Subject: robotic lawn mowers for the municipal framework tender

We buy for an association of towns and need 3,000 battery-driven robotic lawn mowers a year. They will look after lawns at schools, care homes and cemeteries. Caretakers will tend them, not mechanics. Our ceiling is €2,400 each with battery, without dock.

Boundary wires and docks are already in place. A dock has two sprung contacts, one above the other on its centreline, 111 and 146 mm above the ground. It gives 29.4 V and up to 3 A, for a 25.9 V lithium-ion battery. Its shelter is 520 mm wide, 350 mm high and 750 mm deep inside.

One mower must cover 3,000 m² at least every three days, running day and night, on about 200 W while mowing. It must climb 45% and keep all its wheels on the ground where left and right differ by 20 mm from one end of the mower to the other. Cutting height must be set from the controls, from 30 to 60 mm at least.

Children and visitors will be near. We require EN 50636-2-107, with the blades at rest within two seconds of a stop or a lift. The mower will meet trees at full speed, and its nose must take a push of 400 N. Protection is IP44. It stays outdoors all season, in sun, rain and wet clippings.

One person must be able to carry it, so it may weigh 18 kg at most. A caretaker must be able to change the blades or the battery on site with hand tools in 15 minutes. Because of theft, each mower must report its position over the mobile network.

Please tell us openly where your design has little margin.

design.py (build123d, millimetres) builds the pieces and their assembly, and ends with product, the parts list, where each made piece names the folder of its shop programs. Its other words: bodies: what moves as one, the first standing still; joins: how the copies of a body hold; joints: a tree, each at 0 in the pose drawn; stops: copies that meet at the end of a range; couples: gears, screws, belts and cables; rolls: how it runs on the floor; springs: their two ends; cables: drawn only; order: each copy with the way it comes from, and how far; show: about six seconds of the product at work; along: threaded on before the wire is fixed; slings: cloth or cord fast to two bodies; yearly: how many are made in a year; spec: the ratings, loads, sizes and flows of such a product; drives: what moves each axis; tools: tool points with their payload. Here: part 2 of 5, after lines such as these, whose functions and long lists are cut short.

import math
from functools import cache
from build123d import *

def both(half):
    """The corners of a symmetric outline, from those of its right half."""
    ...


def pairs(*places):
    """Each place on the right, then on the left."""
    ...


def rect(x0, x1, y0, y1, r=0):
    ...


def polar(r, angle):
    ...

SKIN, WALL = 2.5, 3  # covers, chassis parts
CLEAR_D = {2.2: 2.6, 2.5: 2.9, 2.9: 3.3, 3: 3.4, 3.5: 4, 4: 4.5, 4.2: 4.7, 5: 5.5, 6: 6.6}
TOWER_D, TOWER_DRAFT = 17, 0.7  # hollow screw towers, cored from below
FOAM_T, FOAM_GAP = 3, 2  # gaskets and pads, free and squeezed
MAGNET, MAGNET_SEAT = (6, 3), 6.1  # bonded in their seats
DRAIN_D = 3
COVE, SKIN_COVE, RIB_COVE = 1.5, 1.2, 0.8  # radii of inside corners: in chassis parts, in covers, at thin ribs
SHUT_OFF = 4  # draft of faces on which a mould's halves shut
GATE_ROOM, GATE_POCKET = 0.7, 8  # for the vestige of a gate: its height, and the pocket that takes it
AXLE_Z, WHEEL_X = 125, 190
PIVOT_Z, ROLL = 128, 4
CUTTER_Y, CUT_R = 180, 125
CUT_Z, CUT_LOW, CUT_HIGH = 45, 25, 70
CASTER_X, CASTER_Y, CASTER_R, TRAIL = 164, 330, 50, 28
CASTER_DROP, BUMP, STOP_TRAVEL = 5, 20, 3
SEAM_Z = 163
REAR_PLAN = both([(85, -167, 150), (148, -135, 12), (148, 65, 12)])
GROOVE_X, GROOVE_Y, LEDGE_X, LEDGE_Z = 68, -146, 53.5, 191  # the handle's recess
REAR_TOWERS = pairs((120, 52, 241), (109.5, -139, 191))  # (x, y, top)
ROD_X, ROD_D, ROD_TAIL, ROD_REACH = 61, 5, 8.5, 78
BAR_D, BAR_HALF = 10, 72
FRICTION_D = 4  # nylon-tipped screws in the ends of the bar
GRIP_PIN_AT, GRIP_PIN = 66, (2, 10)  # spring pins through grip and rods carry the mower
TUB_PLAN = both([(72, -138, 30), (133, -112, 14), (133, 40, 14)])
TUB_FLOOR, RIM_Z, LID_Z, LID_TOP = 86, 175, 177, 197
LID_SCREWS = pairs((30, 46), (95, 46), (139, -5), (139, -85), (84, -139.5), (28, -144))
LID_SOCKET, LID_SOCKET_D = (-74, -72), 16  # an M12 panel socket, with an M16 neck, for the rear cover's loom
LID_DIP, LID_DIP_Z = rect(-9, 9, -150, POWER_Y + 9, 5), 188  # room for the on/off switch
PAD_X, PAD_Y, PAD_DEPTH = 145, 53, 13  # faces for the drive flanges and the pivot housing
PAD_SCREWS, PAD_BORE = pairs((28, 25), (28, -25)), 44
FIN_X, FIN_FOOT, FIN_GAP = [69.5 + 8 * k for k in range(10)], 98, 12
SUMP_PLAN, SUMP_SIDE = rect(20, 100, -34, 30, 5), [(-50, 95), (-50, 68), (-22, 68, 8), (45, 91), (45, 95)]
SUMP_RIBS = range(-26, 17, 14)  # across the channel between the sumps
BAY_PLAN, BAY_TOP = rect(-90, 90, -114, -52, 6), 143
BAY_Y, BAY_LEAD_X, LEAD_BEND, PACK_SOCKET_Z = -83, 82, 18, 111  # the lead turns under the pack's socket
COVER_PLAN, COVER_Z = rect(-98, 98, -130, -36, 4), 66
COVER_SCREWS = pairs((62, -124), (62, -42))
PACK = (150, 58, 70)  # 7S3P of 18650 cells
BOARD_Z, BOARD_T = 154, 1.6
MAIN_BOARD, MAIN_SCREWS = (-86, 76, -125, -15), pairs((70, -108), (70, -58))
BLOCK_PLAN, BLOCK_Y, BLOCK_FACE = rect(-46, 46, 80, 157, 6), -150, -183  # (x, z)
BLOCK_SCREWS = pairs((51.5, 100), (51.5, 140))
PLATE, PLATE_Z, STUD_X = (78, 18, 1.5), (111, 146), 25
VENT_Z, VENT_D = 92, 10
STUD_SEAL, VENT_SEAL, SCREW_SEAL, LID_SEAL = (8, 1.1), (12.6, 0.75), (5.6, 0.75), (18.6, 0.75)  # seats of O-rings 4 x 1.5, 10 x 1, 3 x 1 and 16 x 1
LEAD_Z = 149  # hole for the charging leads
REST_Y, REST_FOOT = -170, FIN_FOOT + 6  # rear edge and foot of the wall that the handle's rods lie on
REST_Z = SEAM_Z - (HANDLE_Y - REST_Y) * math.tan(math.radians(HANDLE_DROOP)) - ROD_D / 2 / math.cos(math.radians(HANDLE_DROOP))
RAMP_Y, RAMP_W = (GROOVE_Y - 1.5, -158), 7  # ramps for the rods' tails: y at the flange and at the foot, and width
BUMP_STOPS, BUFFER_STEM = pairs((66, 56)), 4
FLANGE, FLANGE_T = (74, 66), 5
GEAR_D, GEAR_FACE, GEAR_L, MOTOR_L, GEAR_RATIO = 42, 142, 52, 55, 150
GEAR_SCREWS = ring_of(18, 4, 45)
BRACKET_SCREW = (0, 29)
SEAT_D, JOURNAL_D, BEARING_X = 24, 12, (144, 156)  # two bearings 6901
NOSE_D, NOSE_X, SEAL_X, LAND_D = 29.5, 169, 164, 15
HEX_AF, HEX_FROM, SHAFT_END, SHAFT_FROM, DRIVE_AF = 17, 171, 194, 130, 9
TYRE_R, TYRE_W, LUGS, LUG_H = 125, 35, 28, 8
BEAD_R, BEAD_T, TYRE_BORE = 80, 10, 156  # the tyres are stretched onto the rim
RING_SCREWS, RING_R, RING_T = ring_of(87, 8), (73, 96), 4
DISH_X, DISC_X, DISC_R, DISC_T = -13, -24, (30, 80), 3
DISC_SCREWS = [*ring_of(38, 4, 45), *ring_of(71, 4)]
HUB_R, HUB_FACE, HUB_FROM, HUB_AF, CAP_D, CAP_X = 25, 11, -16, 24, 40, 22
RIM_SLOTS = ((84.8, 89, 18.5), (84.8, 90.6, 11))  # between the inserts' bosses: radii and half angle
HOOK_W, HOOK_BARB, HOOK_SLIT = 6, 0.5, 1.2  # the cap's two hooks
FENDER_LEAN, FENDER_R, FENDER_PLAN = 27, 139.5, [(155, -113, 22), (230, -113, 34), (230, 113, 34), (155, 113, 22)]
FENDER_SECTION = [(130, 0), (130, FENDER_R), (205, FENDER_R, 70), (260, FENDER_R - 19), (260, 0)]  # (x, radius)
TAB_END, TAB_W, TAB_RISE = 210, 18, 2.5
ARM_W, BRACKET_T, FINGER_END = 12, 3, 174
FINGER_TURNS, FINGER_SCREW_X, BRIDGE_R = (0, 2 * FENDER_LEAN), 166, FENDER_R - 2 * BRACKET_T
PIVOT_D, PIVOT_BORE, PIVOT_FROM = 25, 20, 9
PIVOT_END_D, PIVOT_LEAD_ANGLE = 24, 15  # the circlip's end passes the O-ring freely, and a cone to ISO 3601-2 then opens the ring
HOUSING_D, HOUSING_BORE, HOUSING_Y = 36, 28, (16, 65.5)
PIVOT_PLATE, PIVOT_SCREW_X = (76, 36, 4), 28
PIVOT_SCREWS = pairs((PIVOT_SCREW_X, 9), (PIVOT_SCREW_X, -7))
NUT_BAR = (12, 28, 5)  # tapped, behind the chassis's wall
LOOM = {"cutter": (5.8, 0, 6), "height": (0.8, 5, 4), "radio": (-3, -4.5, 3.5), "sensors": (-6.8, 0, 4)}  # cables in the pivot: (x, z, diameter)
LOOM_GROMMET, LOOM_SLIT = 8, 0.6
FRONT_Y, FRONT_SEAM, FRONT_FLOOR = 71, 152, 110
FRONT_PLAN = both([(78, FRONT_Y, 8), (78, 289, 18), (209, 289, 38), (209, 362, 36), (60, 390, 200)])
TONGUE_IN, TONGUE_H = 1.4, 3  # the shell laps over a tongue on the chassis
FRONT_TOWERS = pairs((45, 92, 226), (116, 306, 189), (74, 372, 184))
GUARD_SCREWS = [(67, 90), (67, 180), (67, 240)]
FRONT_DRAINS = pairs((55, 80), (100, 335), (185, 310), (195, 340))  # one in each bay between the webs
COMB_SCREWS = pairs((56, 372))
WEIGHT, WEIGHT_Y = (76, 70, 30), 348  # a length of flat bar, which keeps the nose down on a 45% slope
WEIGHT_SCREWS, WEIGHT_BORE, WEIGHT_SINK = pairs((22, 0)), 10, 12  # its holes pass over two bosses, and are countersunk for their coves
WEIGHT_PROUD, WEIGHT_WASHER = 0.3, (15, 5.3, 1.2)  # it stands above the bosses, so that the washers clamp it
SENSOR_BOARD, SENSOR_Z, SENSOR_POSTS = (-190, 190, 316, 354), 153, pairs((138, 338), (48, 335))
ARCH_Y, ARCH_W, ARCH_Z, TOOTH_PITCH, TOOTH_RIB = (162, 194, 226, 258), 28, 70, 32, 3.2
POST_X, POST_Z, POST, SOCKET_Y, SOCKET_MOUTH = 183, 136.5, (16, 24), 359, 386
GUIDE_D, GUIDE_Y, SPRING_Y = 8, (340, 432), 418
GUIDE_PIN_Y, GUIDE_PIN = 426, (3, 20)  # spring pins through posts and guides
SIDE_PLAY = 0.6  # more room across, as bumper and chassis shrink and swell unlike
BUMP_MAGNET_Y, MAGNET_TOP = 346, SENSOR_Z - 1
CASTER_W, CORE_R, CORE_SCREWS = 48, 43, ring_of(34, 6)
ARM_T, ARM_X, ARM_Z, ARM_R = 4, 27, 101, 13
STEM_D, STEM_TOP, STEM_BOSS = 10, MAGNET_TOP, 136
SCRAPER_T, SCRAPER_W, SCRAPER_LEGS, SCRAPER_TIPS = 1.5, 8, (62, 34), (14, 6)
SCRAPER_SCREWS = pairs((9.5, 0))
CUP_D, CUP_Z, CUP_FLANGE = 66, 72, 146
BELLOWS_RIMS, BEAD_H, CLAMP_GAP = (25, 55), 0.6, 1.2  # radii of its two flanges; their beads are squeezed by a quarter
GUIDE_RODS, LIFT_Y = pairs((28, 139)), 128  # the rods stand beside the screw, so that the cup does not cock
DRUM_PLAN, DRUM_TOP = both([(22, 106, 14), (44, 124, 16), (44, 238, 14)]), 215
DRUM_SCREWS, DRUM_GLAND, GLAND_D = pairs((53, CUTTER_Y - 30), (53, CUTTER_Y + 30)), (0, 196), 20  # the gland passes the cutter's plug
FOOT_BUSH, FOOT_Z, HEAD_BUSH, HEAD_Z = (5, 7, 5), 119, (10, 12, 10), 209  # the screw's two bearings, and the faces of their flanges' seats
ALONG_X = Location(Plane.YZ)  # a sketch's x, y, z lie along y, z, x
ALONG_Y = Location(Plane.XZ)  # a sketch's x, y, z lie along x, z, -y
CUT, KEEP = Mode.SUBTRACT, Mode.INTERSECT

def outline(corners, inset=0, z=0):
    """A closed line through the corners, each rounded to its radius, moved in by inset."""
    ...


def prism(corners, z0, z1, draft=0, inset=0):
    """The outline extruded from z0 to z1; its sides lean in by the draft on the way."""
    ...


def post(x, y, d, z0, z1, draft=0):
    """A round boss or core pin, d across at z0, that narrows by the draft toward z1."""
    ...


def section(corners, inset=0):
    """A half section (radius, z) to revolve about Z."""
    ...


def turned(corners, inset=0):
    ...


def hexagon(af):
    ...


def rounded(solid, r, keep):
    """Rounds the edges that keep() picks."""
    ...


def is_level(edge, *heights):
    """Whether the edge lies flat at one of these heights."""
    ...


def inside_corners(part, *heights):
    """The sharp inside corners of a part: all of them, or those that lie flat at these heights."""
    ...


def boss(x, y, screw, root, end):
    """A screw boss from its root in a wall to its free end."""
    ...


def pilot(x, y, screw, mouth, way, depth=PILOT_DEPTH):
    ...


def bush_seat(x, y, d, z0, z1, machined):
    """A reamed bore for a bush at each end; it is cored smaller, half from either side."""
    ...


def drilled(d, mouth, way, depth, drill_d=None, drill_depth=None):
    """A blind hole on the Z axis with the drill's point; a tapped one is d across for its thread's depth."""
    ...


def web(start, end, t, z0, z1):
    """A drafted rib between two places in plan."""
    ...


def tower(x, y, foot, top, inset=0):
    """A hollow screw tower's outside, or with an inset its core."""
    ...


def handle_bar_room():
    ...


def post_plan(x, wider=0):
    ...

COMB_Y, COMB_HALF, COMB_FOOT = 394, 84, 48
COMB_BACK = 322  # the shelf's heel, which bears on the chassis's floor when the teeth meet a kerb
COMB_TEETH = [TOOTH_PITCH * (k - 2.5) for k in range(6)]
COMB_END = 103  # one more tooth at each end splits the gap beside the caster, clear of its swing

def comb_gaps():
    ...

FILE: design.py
def make_front_comb():
    under = FRONT_FLOOR - WALL
    with BuildPart() as comb:
        add(prism(both([(COMB_HALF + 2, COMB_BACK, 4), (COMB_HALF + 2, 346, 3), (COMB_END + 6, 346, 4), (COMB_END + 6, COMB_Y + 6, 3),
            (COMB_HALF + 2, COMB_Y + 6, 3), (50, 426, 6)]), under, FRONT_FLOOR))
        # Stepped ribs above the shelf, and the toothed wall below it
        for y, half, top in ((396, 56, 142), (405, 52, 134), (414, 48, 126), (423, 44, 118)):
            add(prism(rect(-half, half, y - 1.4, y + 1.4), FRONT_FLOOR - 1, top, 0.7))
        add(prism(rect(-COMB_END - 4, COMB_END + 4, COMB_Y - 1.7, COMB_Y + 1.7), under + 1, COMB_FOOT, 0.6))
        # A rib behind each tooth, which runs back under the shelf
        fin = [(COMB_BACK + 2, under + 1), (COMB_BACK + 2, under - 5), (COMB_Y - 18, under - 15), (COMB_Y - 8, COMB_FOOT), (COMB_Y, COMB_FOOT), (COMB_Y, under + 1)]
        # The end teeth have slimmer ribs, which the casters swing past
        slim = [(352, under + 1), (352, under - 5), (COMB_Y - 18, under - 15), (COMB_Y - 5, COMB_FOOT), (COMB_Y, COMB_FOOT), (COMB_Y, under + 1)]
        ribs = [(x, fin) for x in COMB_TEETH] + [(x, slim) for (x,) in pairs((COMB_END,))]
        add([prism(rect(x - TOOTH_RIB / 2, x + TOOTH_RIB / 2, COMB_BACK, COMB_Y + 1), under + 1, COMB_FOOT, 0.6) & ALONG_X * prism(side, x - 2, x + 2) for x, side in ribs])
        fillet(inside_corners(comb.part), COVE)
        add(comb_gaps(), mode=CUT)
        add([post(x, y, CLEAR_D[4.2], under, FRONT_FLOOR) for x, y in COMB_SCREWS], mode=CUT)
    return comb.part


# ---------------------------------------------------------------- fenders and wheels


@cache
def fender_form(inset=0):
    """All under the fender's crown, about the axle."""
    face = Face(outline(FENDER_SECTION, inset)) & Face(outline(rect(135, 255, 40, 200)))
    return Solid.revolve(face.face(), 180, Axis.X)


def finger_pockets():
    return [Rot(side * FENDER_LEAN, 0, 0) * prism(rect(FENDER_PLAN[0][0] - 1, FINGER_END + 1, -ARM_W / 2 - 0.3, ARM_W / 2 + 0.3), FENDER_R - BRACKET_T,
        FENDER_R + 0.5) for side in (1, -1)]


def make_fender():
    tab_y, inner = polar(FENDER_R, FENDER_LEAN)[1], FENDER_PLAN[0][0]
    with BuildPart() as fender:
        add(fender_form())
        for y in (tab_y, -tab_y):
            tab = [(inner - 5, y - TAB_W / 2), (TAB_END, y - TAB_W / 2, 7), (TAB_END, y + TAB_W / 2, 7), (inner - 5, y + TAB_W / 2)]
            add(prism(tab, 110, 135, 1) & fender_form(-TAB_RISE))
        add(fender_form(SKIN), mode=CUT)
        # Bridges under the tabs that close the pockets for the bracket's fingers
        for y in (tab_y - 1.5, 1.5 - tab_y):
            add(prism(rect(inner - 5, FINGER_END + 3, y - TAB_W / 2, y + TAB_W / 2, 2), 135, 105, 1) & fender_form(1) - fender_form(FENDER_R - BRIDGE_R))
        add(prism(FENDER_PLAN, 50, 145, 0.6), mode=KEEP)
        add(finger_pockets(), mode=CUT)
        for side in (1, -1):
            hole = post(FINGER_SCREW_X, side * polar(BRIDGE_R + BRACKET_T / 2, FENDER_LEAN)[1], 4.2, 110, 135)
            add(hole & Rot(-side * FENDER_LEAN, 0, 0) * prism(rect(inner, FINGER_END, -ARM_W, ARM_W), 120, FENDER_R - 1), mode=CUT)
    return fender.part


TYRE_SECTION = [(TYRE_BORE / 2, 0), (97, 0, 1), (98, 8, 3), (112, 14, 3), (113, 1.5, 2), (TYRE_R, 1.5, 1.5), (TYRE_R, TYRE_W, 1.5), (113, TYRE_W, 3), (112, 18, 3),
    (96, BEAD_T + 0.3), (TYRE_BORE / 2, BEAD_T + 0.3)]


def make_tyre():
    """On z = 0 at the face that meets its twin."""
    middle = (TYRE_W + 1.5) / 2
    notch = [(-8.4, 0), (8.4, 0), (7.6, middle), (8.4, 2 * middle), (-8.4, 2 * middle), (-7.6, middle)]
    with BuildPart() as tyre:
        revolve(section(TYRE_SECTION), Axis.Z)
        # Grooves right across the tread leave narrow bars that bite into the turf
        groove = ALONG_X * prism(notch, TYRE_R - LUG_H - 0.5, TYRE_R + 2, -8)
        add([Rot(0, 0, 360 / LUGS * k) * groove for k in range(LUGS)], mode=CUT)
        add([post(x, y, 9, -1, BEAD_T + 2) for x, y in RING_SCREWS], mode=CUT)
    return tyre.part


HUB_SECTION = [(0, HUB_FACE), (CAP_D / 2, HUB_FACE), (CAP_D / 2, HUB_FACE + 6), (HUB_R - 1.5, HUB_FACE + 6, 1), (HUB_R, DISH_X + WALL, 2),
    (BEAD_R - 3.6, DISH_X + WALL, 2), (BEAD_R - 2.8, BEAD_T)]


def cap_gate_rooms():
    """Cored from inside the hub, they take the cap's gate whichever way round it goes on."""
    room = prism(rect(-GATE_POCKET / 2, GATE_POCKET / 2, CAP_D / 2 - 2, CAP_D / 2 + 1, 1), HUB_FACE - WALL, HUB_FACE + 2, SHUT_OFF)
    return [Rot(0, 0, turn) * room for turn in (0, 180)]


def make_rim():
    """About Z, which points outward."""
    seat, back, face = DISC_X + DISC_T, DISH_X, BEAD_T
    with BuildPart() as rim:
        revolve(section([*HUB_SECTION, (BEAD_R - 0.3, face), (BEAD_R, back + WALL), (RING_R[1] + 1, back + WALL), (RING_R[1] + 1, back), (93, back),
            (92.7, seat + 2), (82.8, seat + 2), (82.7, DISC_X), (80.7, DISC_X), (80.4, back), (29.7, back), (29.4, DISC_X), (27.4, DISC_X),
            (27.1, back), (HUB_R - 2.5, back), (HUB_R - 3.7, HUB_FACE - WALL), (0, HUB_FACE - WALL)]), Axis.Z)
        # Stepped slots in the inner face
        for inner, outer, half in RIM_SLOTS:
            slot = Solid.revolve(section([(inner - 0.1, seat), (outer + 0.1, seat), (outer, back), (inner, back)]), 2 * half, Axis.Z)
            add([Rot(0, 0, 45 * k + 22.5 - half) * slot for k in range(len(RING_SCREWS))], mode=CUT)
        # Sleeve and ribs round the hub insert
        add(prism(hexagon(HUB_AF + 5), HUB_FROM, HUB_FACE - 1, -0.6))
        add([Rot(0, 0, 22.5 + 45 * k) * prism(rect(13.5, HUB_R - 1.8, -0.8, 0.8), back + 1, HUB_FACE - 1, -0.6) for k in range(8)])
        add(make_hub_insert(hollow=False), mode=CUT)
        # Windows for the cap's hooks
        add([prism(rect(side * 17.6, side * CAP_D, -HOOK_W / 2 - 1, HOOK_W / 2 + 1), HUB_FACE - WALL, HUB_FACE) & post(0, 0, CAP_D, 0, CAP_X) for side in (1, -1)],
            mode=CUT)
        add(cap_gate_rooms(), mode=CUT)
        # Pegs through the tyres, bosses for the inserts and for the disc
        add([post(x, y, 8.8, back + 1, face, 0.6) for x, y in RING_SCREWS] + [post(x, y, 11, back + 1, seat, 1) for x, y in RING_SCREWS])
        add([boss(x, y, 3.5, back + 1, seat) for x, y in DISC_SCREWS])
        add([post(x, y, CLEAR_D[4], back, face, -0.5) for x, y in RING_SCREWS] + [post(x, y, 5, seat, back) for x, y in RING_SCREWS], mode=CUT)
        add([pilot(x, y, 3.5, seat, 1, 9) for x, y in DISC_SCREWS], mode=CUT)
    return rim.part


def make_tyre_ring():
    """On z = 0."""
    inner, outer = RING_R
    with BuildPart() as ring:
        revolve(section([(inner, -6), (inner + 2.5, -6), (inner + 3.6, 0), (outer, 0), (outer - 0.4, RING_T, 1.5), (inner + 0.4, RING_T, 1.5)]), Axis.Z)
        with Locations(*[(x, y, RING_T) for x, y in RING_SCREWS]):
            CounterBoreHole(CLEAR_D[4] / 2, 4.2, 1.5)
        add([Rot(0, 0, 22.5) * post(x, y, 3, RING_T - 0.4, RING_T) for x, y in RING_SCREWS], mode=CUT)  # shallow marks between the screws
    return ring.part


HOOK_CREST = -WALL - 0.7


def cap_gaps(reach=CAP_D):
    """What is cut from the cap's skirt to leave its two hooks, with a slit on each side of them."""
    w, lean = HOOK_W / 2, 7 * math.tan(math.radians(SHUT_OFF))
    gap = [(w - lean, -7), (reach, -7), (reach, 0), (w + HOOK_SLIT + 2 * lean, 0), (w + HOOK_SLIT + lean, 7), (w + lean, 7)]
    return [Rot(0, 0, turn) * ALONG_X * prism(gap, -reach, reach) for turn in (0, 180)]


def make_hub_cap():
    """On z = 0 at its rim; the hooks catch under the hub's floor, on ramps that let it be prised off."""
    r, h = CAP_D / 2, CAP_X - HUB_FACE
    hook = [(r - 0.1, -WALL), (r + HOOK_BARB, HOOK_CREST + 0.3), (r + HOOK_BARB, HOOK_CREST - 0.3), (r - 0.5, -6), (r - 1.4, -6)]
    with BuildPart() as cap:
        revolve(section([(0, h), (r - 0.3, h, 1.5), *hook, (r - 1.7, h - 1.8, 0.6), (0, h - 1.8)]), Axis.Z)
        add(cap_gaps(), mode=CUT)
    return cap.part


def make_hub_insert(hollow=True):
    shoulder = HUB_FACE - WALL
    with BuildPart() as insert:
        add(prism(hexagon(HUB_AF), HUB_FROM, shoulder))
        add(post(0, 0, 16, shoulder, HUB_FACE))
        add(turned(rect(HUB_AF / 2 - 0.2, HUB_AF, shoulder - 9, shoulder - 6)), mode=CUT)  # keys it in the rim
        if hollow:
            add(prism(hexagon(HEX_AF + 0.2), HUB_FROM, SHAFT_END - WHEEL_X), mode=CUT)
            add(post(0, 0, 8.5, HUB_FROM, HUB_FACE), mode=CUT)
    return insert.part


def make_wheel_disc():
    """On z = 0, its countersunk face down."""
    with BuildPart() as disc:
        with BuildSketch():
            Circle(DISC_R[1])
            Circle(DISC_R[0], mode=CUT)
        extrude(amount=DISC_T)
        with Locations(Rot(180, 0, 0)):
            with Locations(*DISC_SCREWS):
                CounterSinkHole(CLEAR_D[3.5] / 2, 3.5, counter_sink_angle=90)
    return disc.part


# ---------------------------------------------------------------- rear chassis

# The three pads of the tub, each with its face on z = 0 and z pointing outward
PADS = [Pos(PAD_X, 0, AXLE_Z) * ALONG_X, Rot(0, 0, 180) * Pos(PAD_X, 0, AXLE_Z) * ALONG_X, Pos(0, PAD_Y, PIVOT_Z) * Rot(0, 0, 180) * ALONG_Y]
FLANGE_Z = SEAM_Z - WALL


@cache
def tub_form(inset=0):
    """The tub below its flange, or with an inset the room in it."""
    with BuildPart() as form:
        add(prism(TUB_PLAN, SEAM_Z, TUB_FLOOR + inset, 1, inset))
        bay = prism(BAY_PLAN, TUB_FLOOR, BAY_TOP + inset, 1, -inset)
        add(rounded(bay, COVE + inset, lambda e: is_level(e, BAY_TOP + inset)), mode=CUT)
        sump = prism(SUMP_PLAN, TUB_FLOOR + 5, 60, 2, inset) & ALONG_X * prism(SUMP_SIDE, 0, 120, 0, inset)
        if inset == WALL:
            fillet(form.edges().group_by(Axis.Z)[0], COVE)
            sump = rounded(sump, COVE, lambda e: e.center().Z < TUB_FLOOR + WALL)
        add([sump, sump.mirror(Plane.YZ)])
    return form.part


def pad_openings():
    """What the side cores leave open in a pad: the bore, the O-ring's seat and the seats of four inserts."""
    return [post(0, 0, PAD_BORE, 0, -PAD_DEPTH - 6), post(0, 0, PAD_BORE + 5.6, 0, -1.5),
        *(post(x, y, d, 0, -depth) for x, y in PAD_SCREWS for d, depth in ((6, 9), (5.4, PAD_DEPTH)))]


def handle_recess():
    return prism(rect(-GROOVE_X, GROOVE_X, -200, GROOVE_Y - 1.5, 2), FLANGE_Z - 1, SEAM_Z + 1)


def fin_front(x):
    """The first fin runs into the tub's wall; the others hang clear of it."""
    (x0, y0, _), (x1, y1, _) = TUB_PLAN[:2]
    return y0 + 3 if x == FIN_X[0] else y0 + (y1 - y0) * (min(x, x1) - x0) / (x1 - x0) - FIN_GAP


def ramp(depth=30):
    """A slab across the tub, from the face of the handle's ramps to this far ahead of it."""
    top, foot = RAMP_Y
    return ALONG_X * prism([(top, FLANGE_Z), (foot, REST_FOOT), (foot + depth, REST_FOOT), (top + depth, FLANGE_Z)], -GROOVE_X, GROOVE_X)


def make_rear_tub():
    deep = PAD_DEPTH + 6
    lead_slot = rect(BAY_LEAD_X - 6, BAY_LEAD_X + 6, BAY_Y + LEAD_BEND - 10.5, BAY_Y + LEAD_BEND + 10.5, 2)  # passes the battery lead's plug
    with BuildPart() as tub:
        add(tub_form())
        fillet(inside_corners(tub.part, TUB_FLOOR), RIB_COVE)  # round the sumps
        # Flange under the shell, and above it the rim for the lid's gasket
        add([prism(REAR_PLAN, SEAM_Z, FLANGE_Z, 1, 0.5) - handle_recess(), prism(TUB_PLAN, SEAM_Z, RIM_Z, 1)])
        fillet(inside_corners(tub.part, FLANGE_Z, SEAM_Z), COVE)
        # The comb that hangs from the flange
        fins = [prism(rect(x - 1.4, x + 1.4, -175, fin_front(abs(x))), FLANGE_Z + 1, FIN_FOOT, 0.55) for (x,) in pairs(*zip(FIN_X))]
        add(Compound(fins) & prism(REAR_PLAN, SEAM_Z, FIN_FOOT - 1, 1, 1.2))
        # Walls that the handle's rods lie on, tied to the first fins
        for side in (1, -1):
            add(prism(rect(side * (ROD_X - 3.5), side * (FIN_X[0] + 1), REST_Y, REST_Y + WALL), REST_Z, REST_FOOT, 0.6))
            add(prism(rect(side * (FIN_X[0] - 1.2), side * (FIN_X[0] + 1.2), REST_Y + 1, -158), SEAM_Z, FIN_FOOT + 7, 0.55))
        # Ramps, each on a web, steer the rods' tails toward these walls, and so keep the stowed handle from swinging out
        for (x,) in pairs((ROD_X,)):
            add([prism(rect(x - w / 2, x + w / 2, REST_Y, TUB_PLAN[0][1] + WALL + 1), FLANGE_Z, REST_FOOT, 0.55) & slab for w, slab in ((RAMP_W, ramp(SKIN)), (2.8, ramp()))])
        # Ribs across the channel between the sumps
        channel = ALONG_X * prism(SUMP_SIDE, -30, 30, 0, 1)
        add([prism(rect(-SUMP_PLAN[0][0] - 2, SUMP_PLAN[0][0] + 2, y - 1.1, y + 1.1), TUB_FLOOR + 1, 66, 0.6) & channel for y in SUMP_RIBS])
        # Pads for the drive flanges and the pivot housing
        pad = [post(0, 0, PAD_BORE + 9, 0, -deep, -1), *(post(x, y, 11, 0, -deep, -1) for x, y in PAD_SCREWS)]
        pad += [Rot(0, 0, math.degrees(math.atan2(y, x))) * prism(rect(25, 34, -1, 1), -0.5, -deep, -0.6) for x, y in PAD_SCREWS]
        pad = pad[0].fuse(*pad[1:])
        add([place * pad for place in PADS])
        fillet([e for e in inside_corners(tub.part) if e.geom_type == GeomType.ELLIPSE and e.length > PAD_BORE / 2], SKIN_COVE)
        # Collar and bosses for the contact block
        back, seat = -TUB_PLAN[0][1] - 2.5, -BLOCK_Y - FOAM_GAP
        wall = prism(TUB_PLAN, SEAM_Z, COVER_Z, 1)  # carried on below the floor, as the collar's back
        add(wall & ALONG_Y * prism(BLOCK_PLAN, seat, back - 1.5, 0, -1.3))
        add(ALONG_Y * (prism(BLOCK_PLAN, seat, back, -1) - prism(BLOCK_PLAN, seat, back, 1, SKIN)))
        fillet([e for e in inside_corners(tub.part) if abs(e.center().X) < BLOCK_PLAN[1][0] + 1 and e.center().Y < -back], RIB_COVE)
        add([ALONG_Y * boss(x, z, 3.5, back, -BLOCK_Y) for x, z in BLOCK_SCREWS])
        add([tub_form(WALL), prism(TUB_PLAN, SEAM_Z, RIM_Z, -1, WALL)], mode=CUT)
        # Bosses for the lid, and the towers for the shell
        add([boss(x, y, 3.5, SEAM_Z - 1, LID_Z) for x, y in LID_SCREWS] + [tower(x, y, SEAM_Z - 1, z) for x, y, z in REAR_TOWERS])
        # Bosses and ribs for the main board and the battery cover
        add([boss(x, y, 2.9, BAY_TOP + 1, BOARD_Z) for x, y in MAIN_SCREWS] + [boss(x, y, 4.2, TUB_FLOOR + 1, TUB_FLOOR + 14) for x, y in COVER_SCREWS])
        add([prism(rect(x - 0.7, x + 0.7, BAY_PLAN[2][1] + 0.5, -36), BOARD_Z, TUB_FLOOR + 1, -0.5) for (x,) in pairs((40,))])
        holes = [pilot(x, y, 3.5, LID_Z, -1) for x, y in LID_SCREWS] + [pilot(x, y, 2.9, BOARD_Z, -1, 9) for x, y in MAIN_SCREWS]
        holes += [pilot(x, y, 4.2, TUB_FLOOR, 1) for x, y in COVER_SCREWS] + [prism(lead_slot, BAY_TOP - 1, BOARD_Z)]
        holes += [tower(x, y, FLANGE_Z - 0.01, z, SKIN) for x, y, z in REAR_TOWERS] + [post(x, y, CLEAR_D[4.2], z - 5, z) for x, y, z in REAR_TOWERS]
        add(holes + [post(x, y, BUFFER_STEM, FLANGE_Z, SEAM_Z) for x, y in BUMP_STOPS], mode=CUT)
        add([post(x, y, TOWER_D - 2 * SKIN, FLANGE_Z, FIN_FOOT - 1, -0.7) for x, y, z in REAR_TOWERS[2:]], mode=CUT)
        add([place * opening for place in PADS for opening in pad_openings()], mode=CUT)
        add([*block_openings(), handle_bar_room()], mode=CUT)
    return tub.part


def block_openings():
    return [ALONG_Y * post(0, LEAD_Z, 8, -BLOCK_Y, 132), *(ALONG_Y * pilot(x, z, 3.5, -BLOCK_Y, -1) for x, z in BLOCK_SCREWS)]


def make_inner_lid():
    with BuildPart() as lid:
        add(prism(TUB_PLAN, LID_Z, LID_Z + SKIN, 1, -2))
        add([post(x, y, 10, LID_Z, LID_Z + SKIN, 1) for x, y in LID_SCREWS])
        add(lid_form())
        fillet(inside_corners(lid.part, LID_Z + SKIN), SKIN_COVE)
        add(prism(TUB_PLAN, LID_Z + 1, LID_Z - 4, 1, 4.25))  # lip that carries the gasket
        fillet(inside_corners(lid.part, LID_Z), RIB_COVE)
        add(lid_form(SKIN), mode=CUT)
        add(prism(TUB_PLAN, LID_Z, LID_Z - 5, -1, 4 + SKIN), mode=CUT)
        fillet([e for e in inside_corners(lid.part) if e.center().Z > LID_Z + SKIN], SKIN_COVE)  # round the dip
        add([post(x, y, CLEAR_D[3.5], LID_Z, LID_TOP) for x, y in LID_SCREWS], mode=CUT)
        add([post(*LID_SOCKET, LID_SOCKET_D + 0.2, LID_TOP - SKIN, LID_TOP), post(*LID_SOCKET, LID_SEAL[0], LID_TOP - LID_SEAL[1], LID_TOP)], mode=CUT)
    return lid.part


def lid_form(inset=0):
    dome = rounded(prism(TUB_PLAN, LID_Z + (0 if inset else 1), LID_TOP - inset, 8, 4 + inset), 4.5 - inset, lambda e: e.bounding_box().min.Z > LID_TOP - 4)
    dip = prism(LID_DIP, LID_DIP_Z - inset, LID_TOP + 1, -8, -inset)
    return dome - rounded(dip, SKIN_COVE + inset, lambda e: is_level(e, LID_DIP_Z - inset))


def gasket(corners, outer, inner):
    with BuildPart() as strip:
        extrude(Face(outline(corners, outer), [outline(corners, inner)]), amount=FOAM_T, dir=(0, 0, 1))
    return strip.part


def make_lid_gasket():
    return gasket(TUB_PLAN, -1.2, 4.2)


def make_battery_gasket():
    return gasket(BAY_PLAN, -4.6, -0.4)


def make_block_gasket():
    return gasket(BLOCK_PLAN, -0.6, 3.6)


def make_drum_gasket():
    return gasket(DRUM_PLAN, -3.5, 2)


def make_battery_pad():
    with BuildPart() as pad:
        with BuildSketch():
            RectangleRounded(PACK[0] - 20, PACK[1] - 14, 5)
        extrude(amount=FOAM_T)
    return pad.part


def make_battery_cover():
    top = TUB_FLOOR
    with BuildPart() as cover:
        add(prism(COVER_PLAN, top, COVER_Z, 1))
        # Ribbed borders, cored from below, and a well for each screw
        for y0, y1 in ((-127.8, -116.6), (-49.4, -38.2)):
            add([prism(rect(x0, x1, y0, y1, 2), COVER_Z, top - 4, 1) for a, b in ((1, 26), (28, 53), (71, 95.5)) for x0, x1 in ((a, b), (-a, -b))], mode=CUT)
        add([prism(rect(x - 7, x + 7, *sorted((y - way * 7.4, y + way * 16)), 6.5), COVER_Z, top - 4, 1) for x, y in COVER_SCREWS for way in [math.copysign(1, y - BAY_Y)]],
            mode=CUT)
        add(post(0, BAY_Y, 8, COVER_Z, COVER_Z + 0.5), mode=CUT)
        add([prism(rect(side * 92.6, side * 104, -114.4, -51.6, 2), COVER_Z, top - 4, 1) for side in (1, -1)], mode=CUT)
        fillet(inside_corners(cover.part, top - 4), SKIN_COVE)
        # Room for the pack, and a rebate for the gasket
        add(prism(BAY_PLAN, top, COVER_Z + WALL, 1), mode=CUT)
        add(prism(BAY_PLAN, top, top - FOAM_GAP, 1, -5), mode=CUT)
        add([prism(rect(side * (PACK[0] / 2 + 0.2), side * (PACK[0] / 2 + 2.4), BAY_Y - 20, BAY_Y + 20), COVER_Z + 1, top - 3, 1) for side in (1, -1)])
        fillet(inside_corners(cover.part, COVER_Z + WALL), COVE)
        add([prism(rect(x - 1, x + 1, BAY_Y + y - 1.5, BAY_Y + y + 1.5), COVER_Z + 1, top - 3, 0.6) for (x,) in pairs((40,))
            for (y,) in pairs((PACK[1] / 2 + 1.7,))])
        add([post(x, y, CLEAR_D[4.2], COVER_Z, top) for x, y in COVER_SCREWS], mode=CUT)
    return cover.part


def block_form(inset=0):
    return rounded(ALONG_Y * prism(BLOCK_PLAN, -BLOCK_Y - bool(inset), -BLOCK_FACE - inset, 2, inset), 3.5 - inset * 0.9,
        lambda e: e.bounding_box().max.Y < BLOCK_FACE + 4)


def make_contact_block():
    with BuildPart() as block:
        add(block_form())
        add([ALONG_Y * prism(rect(math.copysign(44, x), x + math.copysign(4.3, x), z - 5, z + 5, 3), -BLOCK_Y, WALL - BLOCK_Y, 1) for x, z in BLOCK_SCREWS])
        # Ribs under it and up its face to the lower plate
        add([ALONG_Y * prism(rect(x - 1.2, x + 1.2, 71, PLATE_Z[0] - PLATE[1] / 2 - 2), -BLOCK_Y, 1 - BLOCK_FACE, 0.7) for (x,) in pairs((13,), (26,), (39,))])
        add(block_form(WALL), mode=CUT)
        holes = [(x, z, CLEAR_D[3.5]) for x, z in BLOCK_SCREWS] + [(x, z, CLEAR_D[4]) for z in PLATE_Z for (x,) in pairs((STUD_X,))] + [(0, VENT_Z, VENT_D + 0.3)]
        add([ALONG_Y * post(x, z, d, -BLOCK_Y, -BLOCK_FACE) for x, z, d in holes], mode=CUT)
        seats = [(x, z, *STUD_SEAL) for z in PLATE_Z for (x,) in pairs((STUD_X,))] + [(0, VENT_Z, *VENT_SEAL)]
        add([ALONG_Y * post(x, z, d, -BLOCK_FACE, -BLOCK_FACE - depth) for x, z, d, depth in seats], mode=CUT)
    return block.part


def make_charging_plate():
    with BuildPart() as plate:
        with BuildSketch():
            RectangleRounded(*PLATE[:2], 4)
            with Locations(*pairs((STUD_X, 0))):
                Circle(2, mode=CUT)  # clinch studs M4
        extrude(amount=PLATE[2])
    return plate.part


def make_handle_bar():
    """Along Z, about its middle."""
    with BuildPart() as bar:
        Cylinder(BAR_D / 2, 2 * BAR_HALF)
        add([ALONG_Y * post(0, z, ROD_D + 0.2, -BAR_D, BAR_D) for (z,) in pairs((ROD_X,))], mode=CUT)
        add([post(0, 0, FRICTION_D, side * BAR_HALF, side * ROD_X) for side in (1, -1)], mode=CUT)
    return bar.part


ROD_PROFILE = [(0, -ROD_TAIL), (2.2, -ROD_TAIL), (2.5, 0.3 - ROD_TAIL), (2.5, -5.8), (2, -5.8), (2, -5), (2.5, -5), (2.5, ROD_REACH - 0.5), (2, ROD_REACH),
    (0, ROD_REACH)]


def revolved(profile):
    with BuildPart() as piece:
        revolve(section(profile), Axis.Z)
    return piece.part


def make_handle_rod():
    """Along Z, with z = 0 on the swing axis; its outer end is knurled."""
    with BuildPart() as rod:
        revolve(section(ROD_PROFILE), Axis.Z)
        add(ALONG_Y * post(0, GRIP_PIN_AT, GRIP_PIN[0], -ROD_D, ROD_D), mode=CUT)
    return rod.part


# ---------------------------------------------------------------- wheel drives and body joint

CIRCLIP_X, CIRCLIP_W = BEARING_X[1] + 6, 1.3

def flange_plan():
    return rect(-FLANGE[0] / 2, FLANGE[0] / 2, -FLANGE[1] / 2, FLANGE[1] / 2, 6)


def screw_seals():
    """Seats of the O-rings that the gearbox squeezes round its screws."""
    return [post(x, y, SCREW_SEAL[0], GEAR_FACE, GEAR_FACE + SCREW_SEAL[1]) for x, y in GEAR_SCREWS]


def make_drive_flange(machined=True):
    """About Z, with z the distance from the mower's centre plane."""
    face = PAD_X + FLANGE_T
    with BuildPart() as flange:
        add(prism(flange_plan(), PAD_X, face, 2))
        add([post(0, 0, PAD_BORE - 0.4, PAD_X, GEAR_FACE, 2), post(0, 0, NOSE_D, face, NOSE_X, 1)])
        add([Rot(0, 0, 90 * k) * prism(rect(13, 20.5, -1.3, 1.3), face - 1, face + 7, 2) for k in range(4)])
        add([post(x, y, CLEAR_D[5], PAD_X, face, -2) for x, y in PAD_SCREWS] + [post(x, y, CLEAR_D[3], GEAR_FACE, face, -1.5) for x, y in GEAR_SCREWS], mode=CUT)
        add([post(0, 0, SEAT_D - 3, GEAR_FACE, BEARING_X[0] + 1, -1), *screw_seals()], mode=CUT)
        if machined:
            add([post(0, 0, SEAT_D, BEARING_X[0], NOSE_X), post(0, 0, SEAT_D + 1.2, CIRCLIP_X, CIRCLIP_X + CIRCLIP_W)], mode=CUT)
            add([post(0, 0, SEAT_D + 0.8, NOSE_X, NOSE_X - 0.4, 45), post(*BRACKET_SCREW, 4, PAD_X, face)], mode=CUT)
        else:
            add(post(0, 0, SEAT_D - 2.4, BEARING_X[0] + 0.3, NOSE_X, -1.8), mode=CUT)
    return flange.part


SHAFT_PROFILE = [(0, SHAFT_FROM), (5.5, SHAFT_FROM), (6, SHAFT_FROM + 0.5), (6, BEARING_X[0] - 1.3), (5.7, BEARING_X[0] - 1.3), (5.7, BEARING_X[0]),
    (6, BEARING_X[0]), (6, CIRCLIP_X), (7.2, CIRCLIP_X), (LAND_D / 2, CIRCLIP_X + 0.8), (LAND_D / 2, HEX_FROM), (10, HEX_FROM), (10, SHAFT_END - 1.6),
    (8.4, SHAFT_END), (0, SHAFT_END)]
FLATS_TO, BOLT_DEPTH, BOLT_DRILL = GEAR_FACE - 2, 15, 19


def make_wheel_shaft():
    """From 17 mm hexagon bar; its inner end has two flats for the gearbox."""
    with BuildPart() as shaft:
        revolve(section(SHAFT_PROFILE), Axis.Z)
        add(prism(hexagon(HEX_AF), SHAFT_FROM, SHAFT_END), mode=KEEP)
        add([prism(rect(-9, 9, side * DRIVE_AF / 2, side * 9), SHAFT_FROM, FLATS_TO) for side in (1, -1)], mode=CUT)
        add(drilled(8, SHAFT_END, -1, BOLT_DEPTH, 6.8, BOLT_DRILL), mode=CUT)
    return shaft.part


def sleeve(outer, bore, length):
    with BuildPart() as ring:
        with BuildSketch():
            Circle(outer / 2)
            Circle(bore / 2, mode=CUT)
        extrude(amount=length)
    return ring.part


BRACKET_HOLES = [*PAD_SCREWS[:2], BRACKET_SCREW]
BRACKET_BEND = 3


def bracket_corners(reach):
    """The bracket seen from the right, about the axle, with arms of this length."""
    def arm(*places):
        return [(u * c - v * s, u * s + v * c, r) for u, v, r in places]
    half, (c, s) = ARM_W / 2, polar(1, 2 * FENDER_LEAN)
    rear = arm((half, 46, 3), (half, reach, 0), (-half, reach, 0), (-half, 36, 0))
    return [(17, 17, 2), (35, 17, 4), (35, 34, 4), (half, 36, 4), (half, reach), (-half, reach), (-half, 36, 4), (-30, 34, 4), *rear, (-17, 17, 2), (-12, 22.5, 6),
        (12, 22.5, 6)]


def make_right_bracket():
    face, r = PAD_X + FLANGE_T, BRACKET_BEND
    start = FENDER_R - BRACKET_T - r
    with BuildPart() as bracket:
        add(ALONG_X * prism(bracket_corners(start), face, face + BRACKET_T))
        add([ALONG_X * post(y, z, 5.5, face, face + BRACKET_T) for y, z in BRACKET_HOLES], mode=CUT)
        with BuildSketch(Plane.XZ, mode=Mode.PRIVATE) as finger:
            with BuildLine():
                corner = face + BRACKET_T + r
                RadiusArc((face, start), (corner, FENDER_R), r + BRACKET_T)
                Polyline((corner, FENDER_R), (FINGER_END, FENDER_R), (FINGER_END, start + r), (corner, start + r))
                RadiusArc((corner, start + r), (face + BRACKET_T, start), -r)
                Line((face + BRACKET_T, start), (face, start))
            make_face()
        bent = extrude(finger.sketch, amount=ARM_W / 2, both=True)
        add(Rot(FINGER_TURNS[1], 0, 0) * bent)
        add([Rot(turn, 0, 0) * post(FINGER_SCREW_X, 0, 3, start, FENDER_R + 1) for turn in FINGER_TURNS], mode=CUT)  # M3
    return bracket.part


def make_left_bracket():
    with BuildPart() as bracket:
        add(mirror(make_right_bracket(), Plane.YZ, mode=Mode.PRIVATE))
    return bracket.part


def make_pivot_housing(machined=True):
    """About Z, with z = 0 on the tub's pad."""
    back, front = (y - PAD_Y for y in HOUSING_Y)
    with BuildPart() as housing:
        add(prism(rect(-FLANGE[0] / 2 + 2, FLANGE[0] / 2 - 2, -31, 31, 6), 0, FLANGE_T, 2))
        add([post(0, 0, HOUSING_D + 1, FLANGE_T, front, 2), post(0, 0, HOUSING_D, 0, back, 1.2), post(0, 0, PAD_BORE - 0.4, 0, -3, 2)])
        add([post(x, y, CLEAR_D[5], 0, FLANGE_T, -2) for x, y in PAD_SCREWS], mode=CUT)
        if machined:
            add([post(0, 0, HOUSING_BORE, back, front), post(0, 0, HOUSING_BORE + 0.8, front, front - 0.4, 45)], mode=CUT)
        else:
            middle = (back + front) / 2
            add([post(0, 0, HOUSING_BORE - 1.6, middle, end, -1.2) for end in (back, front)], mode=CUT)
    return housing.part


PIVOT_CLIP_Y, PIVOT_TO = HOUSING_Y[0] - 3, FRONT_Y - 2  # the weld lies in the plate's bore
PIVOT_R = PIVOT_D / 2 - 0.03
PIVOT_END_R, PIVOT_GROOVE_R, PIVOT_LEAD_Y = PIVOT_END_D / 2 - 0.03, 11.45, PIVOT_CLIP_Y + 2.2
PIVOT_LEAD = (PIVOT_R - PIVOT_END_R) / math.tan(math.radians(PIVOT_LEAD_ANGLE))
PIVOT_PROFILE = [(PIVOT_BORE / 2, PIVOT_FROM), (PIVOT_END_R - 0.5, PIVOT_FROM), (PIVOT_END_R, PIVOT_FROM + 0.5), (PIVOT_END_R, PIVOT_CLIP_Y - 1.3),
    (PIVOT_GROOVE_R, PIVOT_CLIP_Y - 1.3), (PIVOT_GROOVE_R, PIVOT_CLIP_Y), (PIVOT_END_R, PIVOT_CLIP_Y), (PIVOT_END_R, PIVOT_LEAD_Y), (PIVOT_R, PIVOT_LEAD_Y + PIVOT_LEAD),
    (PIVOT_R, PIVOT_TO), (PIVOT_BORE / 2, PIVOT_TO)]


def make_pivot_tube():
    """Along Z, with z the distance ahead of the axle; the edges of its lead-in are polished round, and it goes in greased."""
    return revolved(PIVOT_PROFILE)


def make_loom_grommet():
    """On z = 0; the four finished cables are laid into its slits, which the pivot's bore squeezes shut."""
    with BuildPart() as plug:
        add(post(0, 0, PIVOT_BORE + 0.9, 0, LOOM_GROMMET, 1))
        for x, z, d in LOOM.values():
            slit = Pos(x, z) * Rot(0, 0, math.degrees(math.atan2(z, x))) * prism(rect(0, PIVOT_BORE, -LOOM_SLIT / 2, LOOM_SLIT / 2), 0, LOOM_GROMMET)
            add([post(x, z, d, 0, LOOM_GROMMET), slit], mode=CUT)
    return plug.part


def make_pivot_plate():
    with BuildPart() as plate:
        with BuildSketch():
            RectangleRounded(*PIVOT_PLATE[:2], 5)
            Circle(PIVOT_D / 2 + 0.05, mode=CUT)
            with Locations(*PIVOT_SCREWS):
                Circle(CLEAR_D[5] / 2, mode=CUT)
        extrude(amount=PIVOT_PLATE[2])
    return plate.part


NUT_BAR_Z = (PIVOT_SCREWS[0][1] + PIVOT_SCREWS[2][1]) / 2
NUT_BAR_HOLES = [(0, z - NUT_BAR_Z) for _, z in PIVOT_SCREWS[::2]]


def make_nut_bar():
    """It spreads the load of two screws over the chassis's wall."""
    with BuildPart() as bar:
        with BuildSketch():
            RectangleRounded(*NUT_BAR[:2], 3)
            with Locations(*NUT_BAR_HOLES):
                Circle(2.5, mode=CUT)  # M5
        extrude(amount=NUT_BAR[2])
    return bar.part


# ---------------------------------------------------------------- front chassis

FLOOR_TOP = FRONT_FLOOR + WALL
CUP_LOW, CUP_HIGH = CUP_FLANGE + CUT_LOW - CUT_Z, CUP_FLANGE + CUT_HIGH - CUT_Z
BUSH_BOSS, ROD_SEAT, ROD_BORE = 26, 12, 7.97
FOOT_SEAT = FOOT_BUSH[2]  # depth of the bore for the height screw's lower bush
WEIGHT_TOP, WEIGHT_POSTS = FLOOR_TOP + WEIGHT[2], [(x, WEIGHT_Y + y) for x, y in WEIGHT_SCREWS]
PIVOT_WALL, WEB_ENDS = 5, [(35.5, FRONT_Y + 1.8), (76.2, 110)]
CASTER_WEB_T, CASTER_WEB_L = 2.4, 45  # the webs are trimmed to the walls
# Webs as (outward, ahead, top); the outer one passes under the bumper's guide
CASTER_WEBS = [(0, CASTER_WEB_L, STEM_BOSS), (0, -CASTER_WEB_L, STEM_BOSS), (CASTER_WEB_L, 0, STEM_BOSS - 8)]


@cache
def chassis_form(inset=0):
    with BuildPart() as form:
        add(prism(FRONT_PLAN, FRONT_SEAM + bool(inset), FRONT_FLOOR + inset, 1, inset))
        add([prism(rect(side * (POST_X - 10), side * 230, SOCKET_Y, 400), 160, 100, -0.6, -inset) for side in (1, -1)], mode=CUT)
    return form.part


def socket_openings():
    r = GUIDE_D / 2 + 0.2
    slots = [prism(rect(x - r - SIDE_PLAY, x + r + SIDE_PLAY, POST_Z - r, POST_Z + r, r - 0.2), -SOCKET_Y, 6 - SOCKET_Y) for (x,) in pairs((POST_X,))]
    sockets = [prism(post_plan(x, SIDE_PLAY), -SOCKET_Y, -SOCKET_MOUTH - 1, -0.5, -0.35) for (x,) in pairs((POST_X,))]
    return [ALONG_Y * opening for opening in (*sockets, *slots)]


def pivot_openings():
    return [ALONG_Y * post(x, PIVOT_Z + z, d, -FRONT_Y + 1, -FRONT_Y - 7) for x, z, d in [(0, 0, PIVOT_BORE + 1), *((x, z, CLEAR_D[5]) for x, z in PIVOT_SCREWS)]]


def make_front_chassis(machined=True):
    with BuildPart() as chassis:
        add(chassis_form())
        add([ALONG_Y * prism(post_plan(x, SIDE_PLAY), 1 - SOCKET_Y, -SOCKET_MOUTH, 0.5, -3.4) for (x,) in pairs((POST_X,))])
        # Lugs that meet the roll buffers
        for x, y in BUMP_STOPS:
            add(prism(rect(x - 8, x + 8, y - 7, FRONT_Y + 4), FRONT_SEAM, FRONT_SEAM - WALL, 1))
            add([prism(rect(rib - 1.2, rib + 1.2, y - 6, FRONT_Y + 4), FRONT_SEAM - 1, 125, 0.6)
                & ALONG_X * prism([(y - 7, FRONT_SEAM), (y - 7, 147), (FRONT_Y + 5, 122), (FRONT_Y + 5, FRONT_SEAM)], -99, 99) for rib in (x - 5, x + 3)])
        roots = [e for e in inside_corners(chassis.part) if e.center().Y < FRONT_Y + WALL and e.length > 15]
        fillet([e for e in roots if abs(e.center().X) < BUMP_STOPS[0][0] + 3], RIB_COVE)
        room = chassis_form(WALL)
        hollows = inside_corners(room)
        add(rounded(room, COVE, lambda e: e not in hollows and e.center().Z < FRONT_SEAM), mode=CUT)
        add(post(0, CUTTER_Y, CUP_D + 9, FLOOR_TOP - 1, 120, 1))  # collar round the motor cup
        # Towers for the shell, and webs that lead the pivot's moment past them into the side walls
        add([tower(x, y, FLOOR_TOP - 1, z) for x, y, z in FRONT_TOWERS])
        add([web((math.copysign(x, post_x), y), (post_x, post_y), 2.8, FRONT_FLOOR + 1, FRONT_SEAM - 2) for post_x, post_y, _ in FRONT_TOWERS[:2]
            for x, y in WEB_ENDS])
        fillet([e for e in inside_corners(chassis.part) if FRONT_Y + WALL < e.center().Y < WEB_ENDS[1][1] + WALL], RIB_COVE)
        fillet(inside_corners(chassis.part, FLOOR_TOP), SKIN_COVE)
        # Tongue under the shell's edge, as far as the bumper's sockets
        tongue = prism(FRONT_PLAN, FRONT_SEAM - 1, FRONT_SEAM + TONGUE_H, 1, TONGUE_IN) - prism(FRONT_PLAN, FRONT_SEAM - 1, FRONT_SEAM + TONGUE_H, -1, WALL)
        add(tongue - [prism(rect(side * (POST_X - 14), side * 230, SOCKET_Y - WALL, 400), 150, 160, -1) for side in (1, -1)])
        # Seat for the pivot, with two ribs
        add(prism(rect(-38, 38, FRONT_Y, FRONT_Y + 2), FRONT_FLOOR, FRONT_SEAM))
        add([prism(rect(x - 8, x + 8, FRONT_Y + 1, FRONT_Y + PIVOT_WALL), FRONT_FLOOR + 1, PIVOT_Z + 16) for (x,) in pairs((PIVOT_SCREW_X,))])
        add([prism(rect(x - 1.3, x + 1.3, FRONT_Y + 1, 102), FRONT_FLOOR + 1, 150, 0.6)
            & ALONG_X * prism([(60, 100), (110, 100), (103, 116), (78, 151), (60, 151)], -99, 99) for (x,) in pairs((16,))])
        fillet([e for e in inside_corners(chassis.part) if abs(abs(e.center().X) - 16) < 2 and FLOOR_TOP - 1 < e.center().Z < 149], RIB_COVE)
        # Seats for the cup's rods, caster bosses, the board's posts and screw bosses
        add([post(x, y, 14, FLOOR_TOP - 1, CUP_LOW, 1) for x, y in GUIDE_RODS])
        # Boss for the height screw's foot, and pads that the bellows' plate is screwed against
        add([post(0, LIFT_Y, 12, FOOT_Z, FLOOR_TOP - 1, -1), *(post(x, y, 9, FRONT_FLOOR - CLAMP_GAP, FRONT_FLOOR + 1, -1) for x, y in DRUM_SCREWS)])
        # Three webs lead each caster's moment from its boss into the walls
        for x, y in pairs((CASTER_X, CASTER_Y)):
            webs = [web((x, y), (x + math.copysign(out, x), y + ahead), CASTER_WEB_T, FLOOR_TOP - 1, top) for out, ahead, top in CASTER_WEBS]
            add([post(x, y, 18, STEM_BOSS, FLOOR_TOP - 1, -0.7), *(rib & chassis_form(WALL / 2) for rib in webs)])
            roots = chassis.edges(Select.LAST)
            fillet([e for e in inside_corners(chassis.part) if e in roots], RIB_COVE)
        add([post(x, y, 13, FLOOR_TOP - 1, SENSOR_Z - 10, 1) for x, y in SENSOR_POSTS])
        add([boss(x, y, 2.9, SENSOR_Z - 11, SENSOR_Z) for x, y in SENSOR_POSTS] + [boss(x, y, 4.2, FLOOR_TOP - 1, FRONT_FLOOR + 14) for x,
            y in (*pairs(*GUARD_SCREWS), *COMB_SCREWS)])
        add([boss(x, y, 4.2, FLOOR_TOP - 1, WEIGHT_TOP - WEIGHT_PROUD) for x, y in WEIGHT_POSTS])
        fillet([e for e in inside_corners(chassis.part, FLOOR_TOP) if e.is_closed], RIB_COVE)
        holes = [tower(x, y, FRONT_FLOOR, z, SKIN) for x, y, z in FRONT_TOWERS] + [post(x, y, CLEAR_D[4.2], z - 5, z) for x, y, z in FRONT_TOWERS]
        holes += [post(x, y, 8, FRONT_FLOOR, SENSOR_Z - 12.5, 1) for x, y in SENSOR_POSTS] + [pilot(x, y, 2.9, SENSOR_Z, -1, 9) for x, y in SENSOR_POSTS]
        holes += [pilot(x, y, 4.2, FRONT_FLOOR, 1) for x, y in (*pairs(*GUARD_SCREWS), *COMB_SCREWS)]
        holes += [pilot(x, y, 4.2, WEIGHT_TOP - WEIGHT_PROUD, -1, WEIGHT[2] - WEIGHT_PROUD) for x, y in WEIGHT_POSTS]
        holes += [post(x, y, CLEAR_D[4.2], FRONT_FLOOR - CLAMP_GAP, FLOOR_TOP) for x, y in DRUM_SCREWS]
        holes += [post(0, CUTTER_Y, CUP_D + 3, 120, FRONT_FLOOR, 1), *(post(x, y, DRAIN_D, FRONT_FLOOR, FLOOR_TOP) for x, y in FRONT_DRAINS)]
        rod_seat = drilled(ROD_BORE, CUP_LOW, -1, ROD_SEAT) if machined else post(0, 0, ROD_BORE - 0.6, CUP_LOW, CUP_LOW - ROD_SEAT, 1)
        foot_seat = drilled(FOOT_BUSH[1], FOOT_Z, -1, FOOT_SEAT) if machined else post(0, 0, FOOT_BUSH[1] - 0.6, FOOT_Z, FOOT_Z - FOOT_SEAT, 1)
        holes += [Pos(0, LIFT_Y) * foot_seat, *(Pos(x, y) * rod_seat for x, y in GUIDE_RODS)]
        holes += [seat for x, y in pairs((CASTER_X, CASTER_Y)) for seat in bush_seat(x, y, STEM_D + 2, FRONT_FLOOR, STEM_BOSS, machined)]
        add(holes, mode=CUT)
        add(socket_openings() + pivot_openings(), mode=CUT)
    return chassis.part


def make_nose_weight():
    """On z = 0."""
    with BuildPart() as weight:
        with BuildSketch():
            Rectangle(*WEIGHT[:2])
        extrude(amount=WEIGHT[2])
        with Locations(*(Pos(x, y) * Rot(180, 0, 0) for x, y in WEIGHT_SCREWS)):
            CounterSinkHole(WEIGHT_BORE / 2, WEIGHT_SINK / 2, counter_sink_angle=90)
    return weight.part


GUIDE_CLIP_Y = SOCKET_Y - WALL - 0.3
GUIDE_PROFILE = [(0, GUIDE_Y[0]), (3.7, GUIDE_Y[0]), (4, GUIDE_Y[0] + 0.3), (4, GUIDE_CLIP_Y - 0.8), (3, GUIDE_CLIP_Y - 0.8), (3, GUIDE_CLIP_Y), (4, GUIDE_CLIP_Y),
    (4, GUIDE_Y[1] - 0.5), (3.5, GUIDE_Y[1]), (0, GUIDE_Y[1])]


def make_bumper_pin():
    """Along Z, with z the distance ahead of the axle; knurled and pinned in front, tapped M4 across its tail."""
    with BuildPart() as pin:
        revolve(section(GUIDE_PROFILE), Axis.Z)
        add([ALONG_Y * post(0, z, d, -GUIDE_D, GUIDE_D) for z, d in ((BUMP_MAGNET_Y, 4), (GUIDE_PIN_Y, GUIDE_PIN[0]))], mode=CUT)
    return pin.part


POST_AF, POST_H, POST_STUD = 8, MAGNET_TOP - POST_Z - GUIDE_D / 2, 7
POST_PROFILE = [(0, -POST_STUD), (1.6, -POST_STUD), (2, 0.4 - POST_STUD), (2, -1.3), (1.45, -1.3), (1.45, 0), (5, 0), (5, POST_H), (0, POST_H)]


def make_magnet_post():
    """From hexagon bar, with an M4 stud below z = 0; it holds the bumper's magnet just under the sensor board."""
    with BuildPart() as stand:
        revolve(section(POST_PROFILE), Axis.Z)
        add(prism(hexagon(POST_AF), -POST_STUD, POST_H), mode=KEEP)
        add(post(0, 0, MAGNET_SEAT, POST_H, POST_H - MAGNET[1]), mode=CUT)
    return stand.part


# ---------------------------------------------------------------- casters

ARM_BEND = 5
ARM_KNEE = ARM_Z - ARM_BEND  # where the leg's flat begins


def arm_leg():
    """The leg seen from the side (y, z), from the knee down to the axle."""
    return [(ARM_R, ARM_KNEE), (-ARM_R, ARM_KNEE), (-ARM_R, ARM_KNEE - 18, 12), (-TRAIL - ARM_R - 1, CASTER_R + 9, 16), (-TRAIL - ARM_R - 1, CASTER_R - ARM_R, 12),
        (-TRAIL + 9, CASTER_R - ARM_R, 16), (ARM_R, ARM_KNEE - 26, 34)]


def arm_crown():
    """The crown in plan, up to the bend."""
    return [(-ARM_R, -ARM_R, 12), (ARM_X - ARM_BEND, -ARM_R), (ARM_X - ARM_BEND, ARM_R), (-ARM_R, ARM_R, 12)]


def make_caster_arm():
    with BuildPart() as arm:
        add(prism(arm_crown(), ARM_Z, ARM_Z + ARM_T))
        add(ALONG_X * prism(arm_leg(), ARM_X, ARM_X + ARM_T))
        knee = Face(outline(rect(ARM_X, ARM_X + ARM_T, -ARM_R, ARM_R), 0, ARM_KNEE))
        revolve(knee, Axis((ARM_X - ARM_BEND, 0, ARM_KNEE), (0, -1, 0)), 90)
        add([post(0, 0, CLEAR_D[6], ARM_Z, ARM_Z + ARM_T), ALONG_X * post(-TRAIL, CASTER_R, CLEAR_D[5], ARM_X, ARM_X + ARM_T)], mode=CUT)
        add([ALONG_X * post(y - TRAIL, CASTER_R, 3, ARM_X, ARM_X + ARM_T) for y, _ in SCRAPER_SCREWS], mode=CUT)  # M3
    return arm.part


STEM_FOOT, STEM_CLIP = ARM_Z + ARM_T, STEM_BOSS + 1 + CASTER_DROP
STEM_R = STEM_D / 2 - 0.04
STEM_PROFILE = [(0, STEM_FOOT), (7.7, STEM_FOOT), (8, STEM_FOOT + 0.3), (8, FRONT_FLOOR - 1), (STEM_R, FRONT_FLOOR - 1), (STEM_R, STEM_CLIP), (4, STEM_CLIP),
    (4, STEM_CLIP + 1.1), (STEM_R, STEM_CLIP + 1.1), (STEM_R, STEM_TOP - 0.5), (STEM_R - 0.5, STEM_TOP), (MAGNET_SEAT / 2, STEM_TOP),
    (MAGNET_SEAT / 2, STEM_TOP - MAGNET[1]), (0, STEM_TOP - MAGNET[1])]


def make_caster_stem():
    with BuildPart() as stem:
        revolve(section(STEM_PROFILE), Axis.Z)
        add(drilled(6, STEM_FOOT, 1, 11, 5, 14), mode=CUT)
    return stem.part


BEARING_AT = 20  # outer faces of a caster's two 608 bearings
AXLE_PROFILE = [(0, -ARM_X + 0.3), (3.7, -ARM_X + 0.3), (4, -ARM_X + 0.6), (4, BEARING_AT), (6, BEARING_AT), (6, ARM_X - 0.3), (5.7, ARM_X), (0, ARM_X)]


def make_caster_axle():
    """Along Z, about the wheel's middle."""
    with BuildPart() as axle:
        revolve(section(AXLE_PROFILE), Axis.Z)
        add([drilled(5, ARM_X, -1, 12, 4.2, 15), drilled(5, AXLE_PROFILE[0][1], 1, 12, 4.2, 15)], mode=CUT)
    return axle.part


SCRAPER_BEND, SCRAPER_ANGLE = 3, 30


def scraper_plan(front, back):
    """In the flat, with legs of these lengths; the long leg points to +x."""
    w, eye = SCRAPER_W / 2, 13
    return [(-back, -w), (-eye - 1, -w, 3), (-eye / 2, -eye, 10), (eye / 2, -eye, 10), (eye + 1, -w, 3), (front, -w), (front, w), (eye + 1, w, 3),
        (eye / 2, eye, 10), (-eye / 2, eye, 10), (-eye - 1, w, 3), (-back, w)]


def make_scraper():
    """On z = 0; its tips bend down, toward the wheel."""
    with BuildPart() as scraper:
        add(prism(scraper_plan(*SCRAPER_LEGS), 0, SCRAPER_T))
        Hole(CLEAR_D[5] / 2)
        with Locations(*SCRAPER_SCREWS):
            Hole(CLEAR_D[3] / 2)
        for turn, leg, tip in zip((0, 180), SCRAPER_LEGS, SCRAPER_TIPS):
            end = Rot(0, 0, turn) * ALONG_X * Face(outline(rect(-SCRAPER_W / 2, SCRAPER_W / 2, 0, SCRAPER_T), 0, leg))
            axis = Axis((leg, 0, -SCRAPER_BEND), (0, 1, 0)).located(Rot(0, 0, turn))
            revolve(end, axis, SCRAPER_ANGLE)
            extrude(end.rotate(axis, SCRAPER_ANGLE), amount=tip)
    return scraper.part


CORE_HALF, CORE_SEAT = CASTER_W / 2 - 1, 21.94  # bored tight for the bearings
CORE_GATE_X = CORE_R + 2 - GATE_ROOM  # a flat on the flange keeps the gate off the tyre


def make_caster_core(machined=True):
    """About Z, open toward +z."""
    h, seat = CORE_HALF, BEARING_AT
    mouth, root = (CORE_SEAT / 2 - stock for stock in ((0, 0) if machined else (0.25, 0.35)))
    with BuildPart() as core:
        revolve(section([(mouth, -seat - 1), (13.6, -seat - 1), (14, -h), (CORE_R + 2, -h), (CORE_R + 2, SKIN - h), (CORE_R, SKIN - h), (CORE_R - 0.4, h - SKIN),
            (CORE_R - 2.4, h - SKIN), (CORE_R - 2.8, SKIN - h, SKIN_COVE), (14, SKIN - h, SKIN_COVE), (13.4, seat + 1), (mouth, seat + 1), (root, seat - 7), (9.6, seat - 7),
            (9.9, 7 - seat), (root, 7 - seat)]), Axis.Z)
        add(prism(rect(CORE_GATE_X, CASTER_R, -CORE_R, CORE_R), -h, SKIN - h), mode=CUT)
        add([post(x, y, 6, h - SKIN, 1 - h, -0.6) for x, y in CORE_SCREWS])
        add([pilot(x, y, 2.9, h - SKIN, -1, 10.5) for x, y in CORE_SCREWS] + [post(x, y, 4, -h, h - 15.5, 1) for x, y in CORE_SCREWS], mode=CUT)
    return core.part


def make_caster_cover():
    """On z = 0."""
    with BuildPart() as cover:
        revolve(section([(14, 0), (CORE_R + 2, 0), (CORE_R + 1.9, SKIN), (14.1, SKIN)]), Axis.Z)
        with Locations(*[(x, y, SKIN) for x, y in CORE_SCREWS]):
            CounterSinkHole(CLEAR_D[2.9] / 2, 2.9, counter_sink_angle=90)
    return cover.part
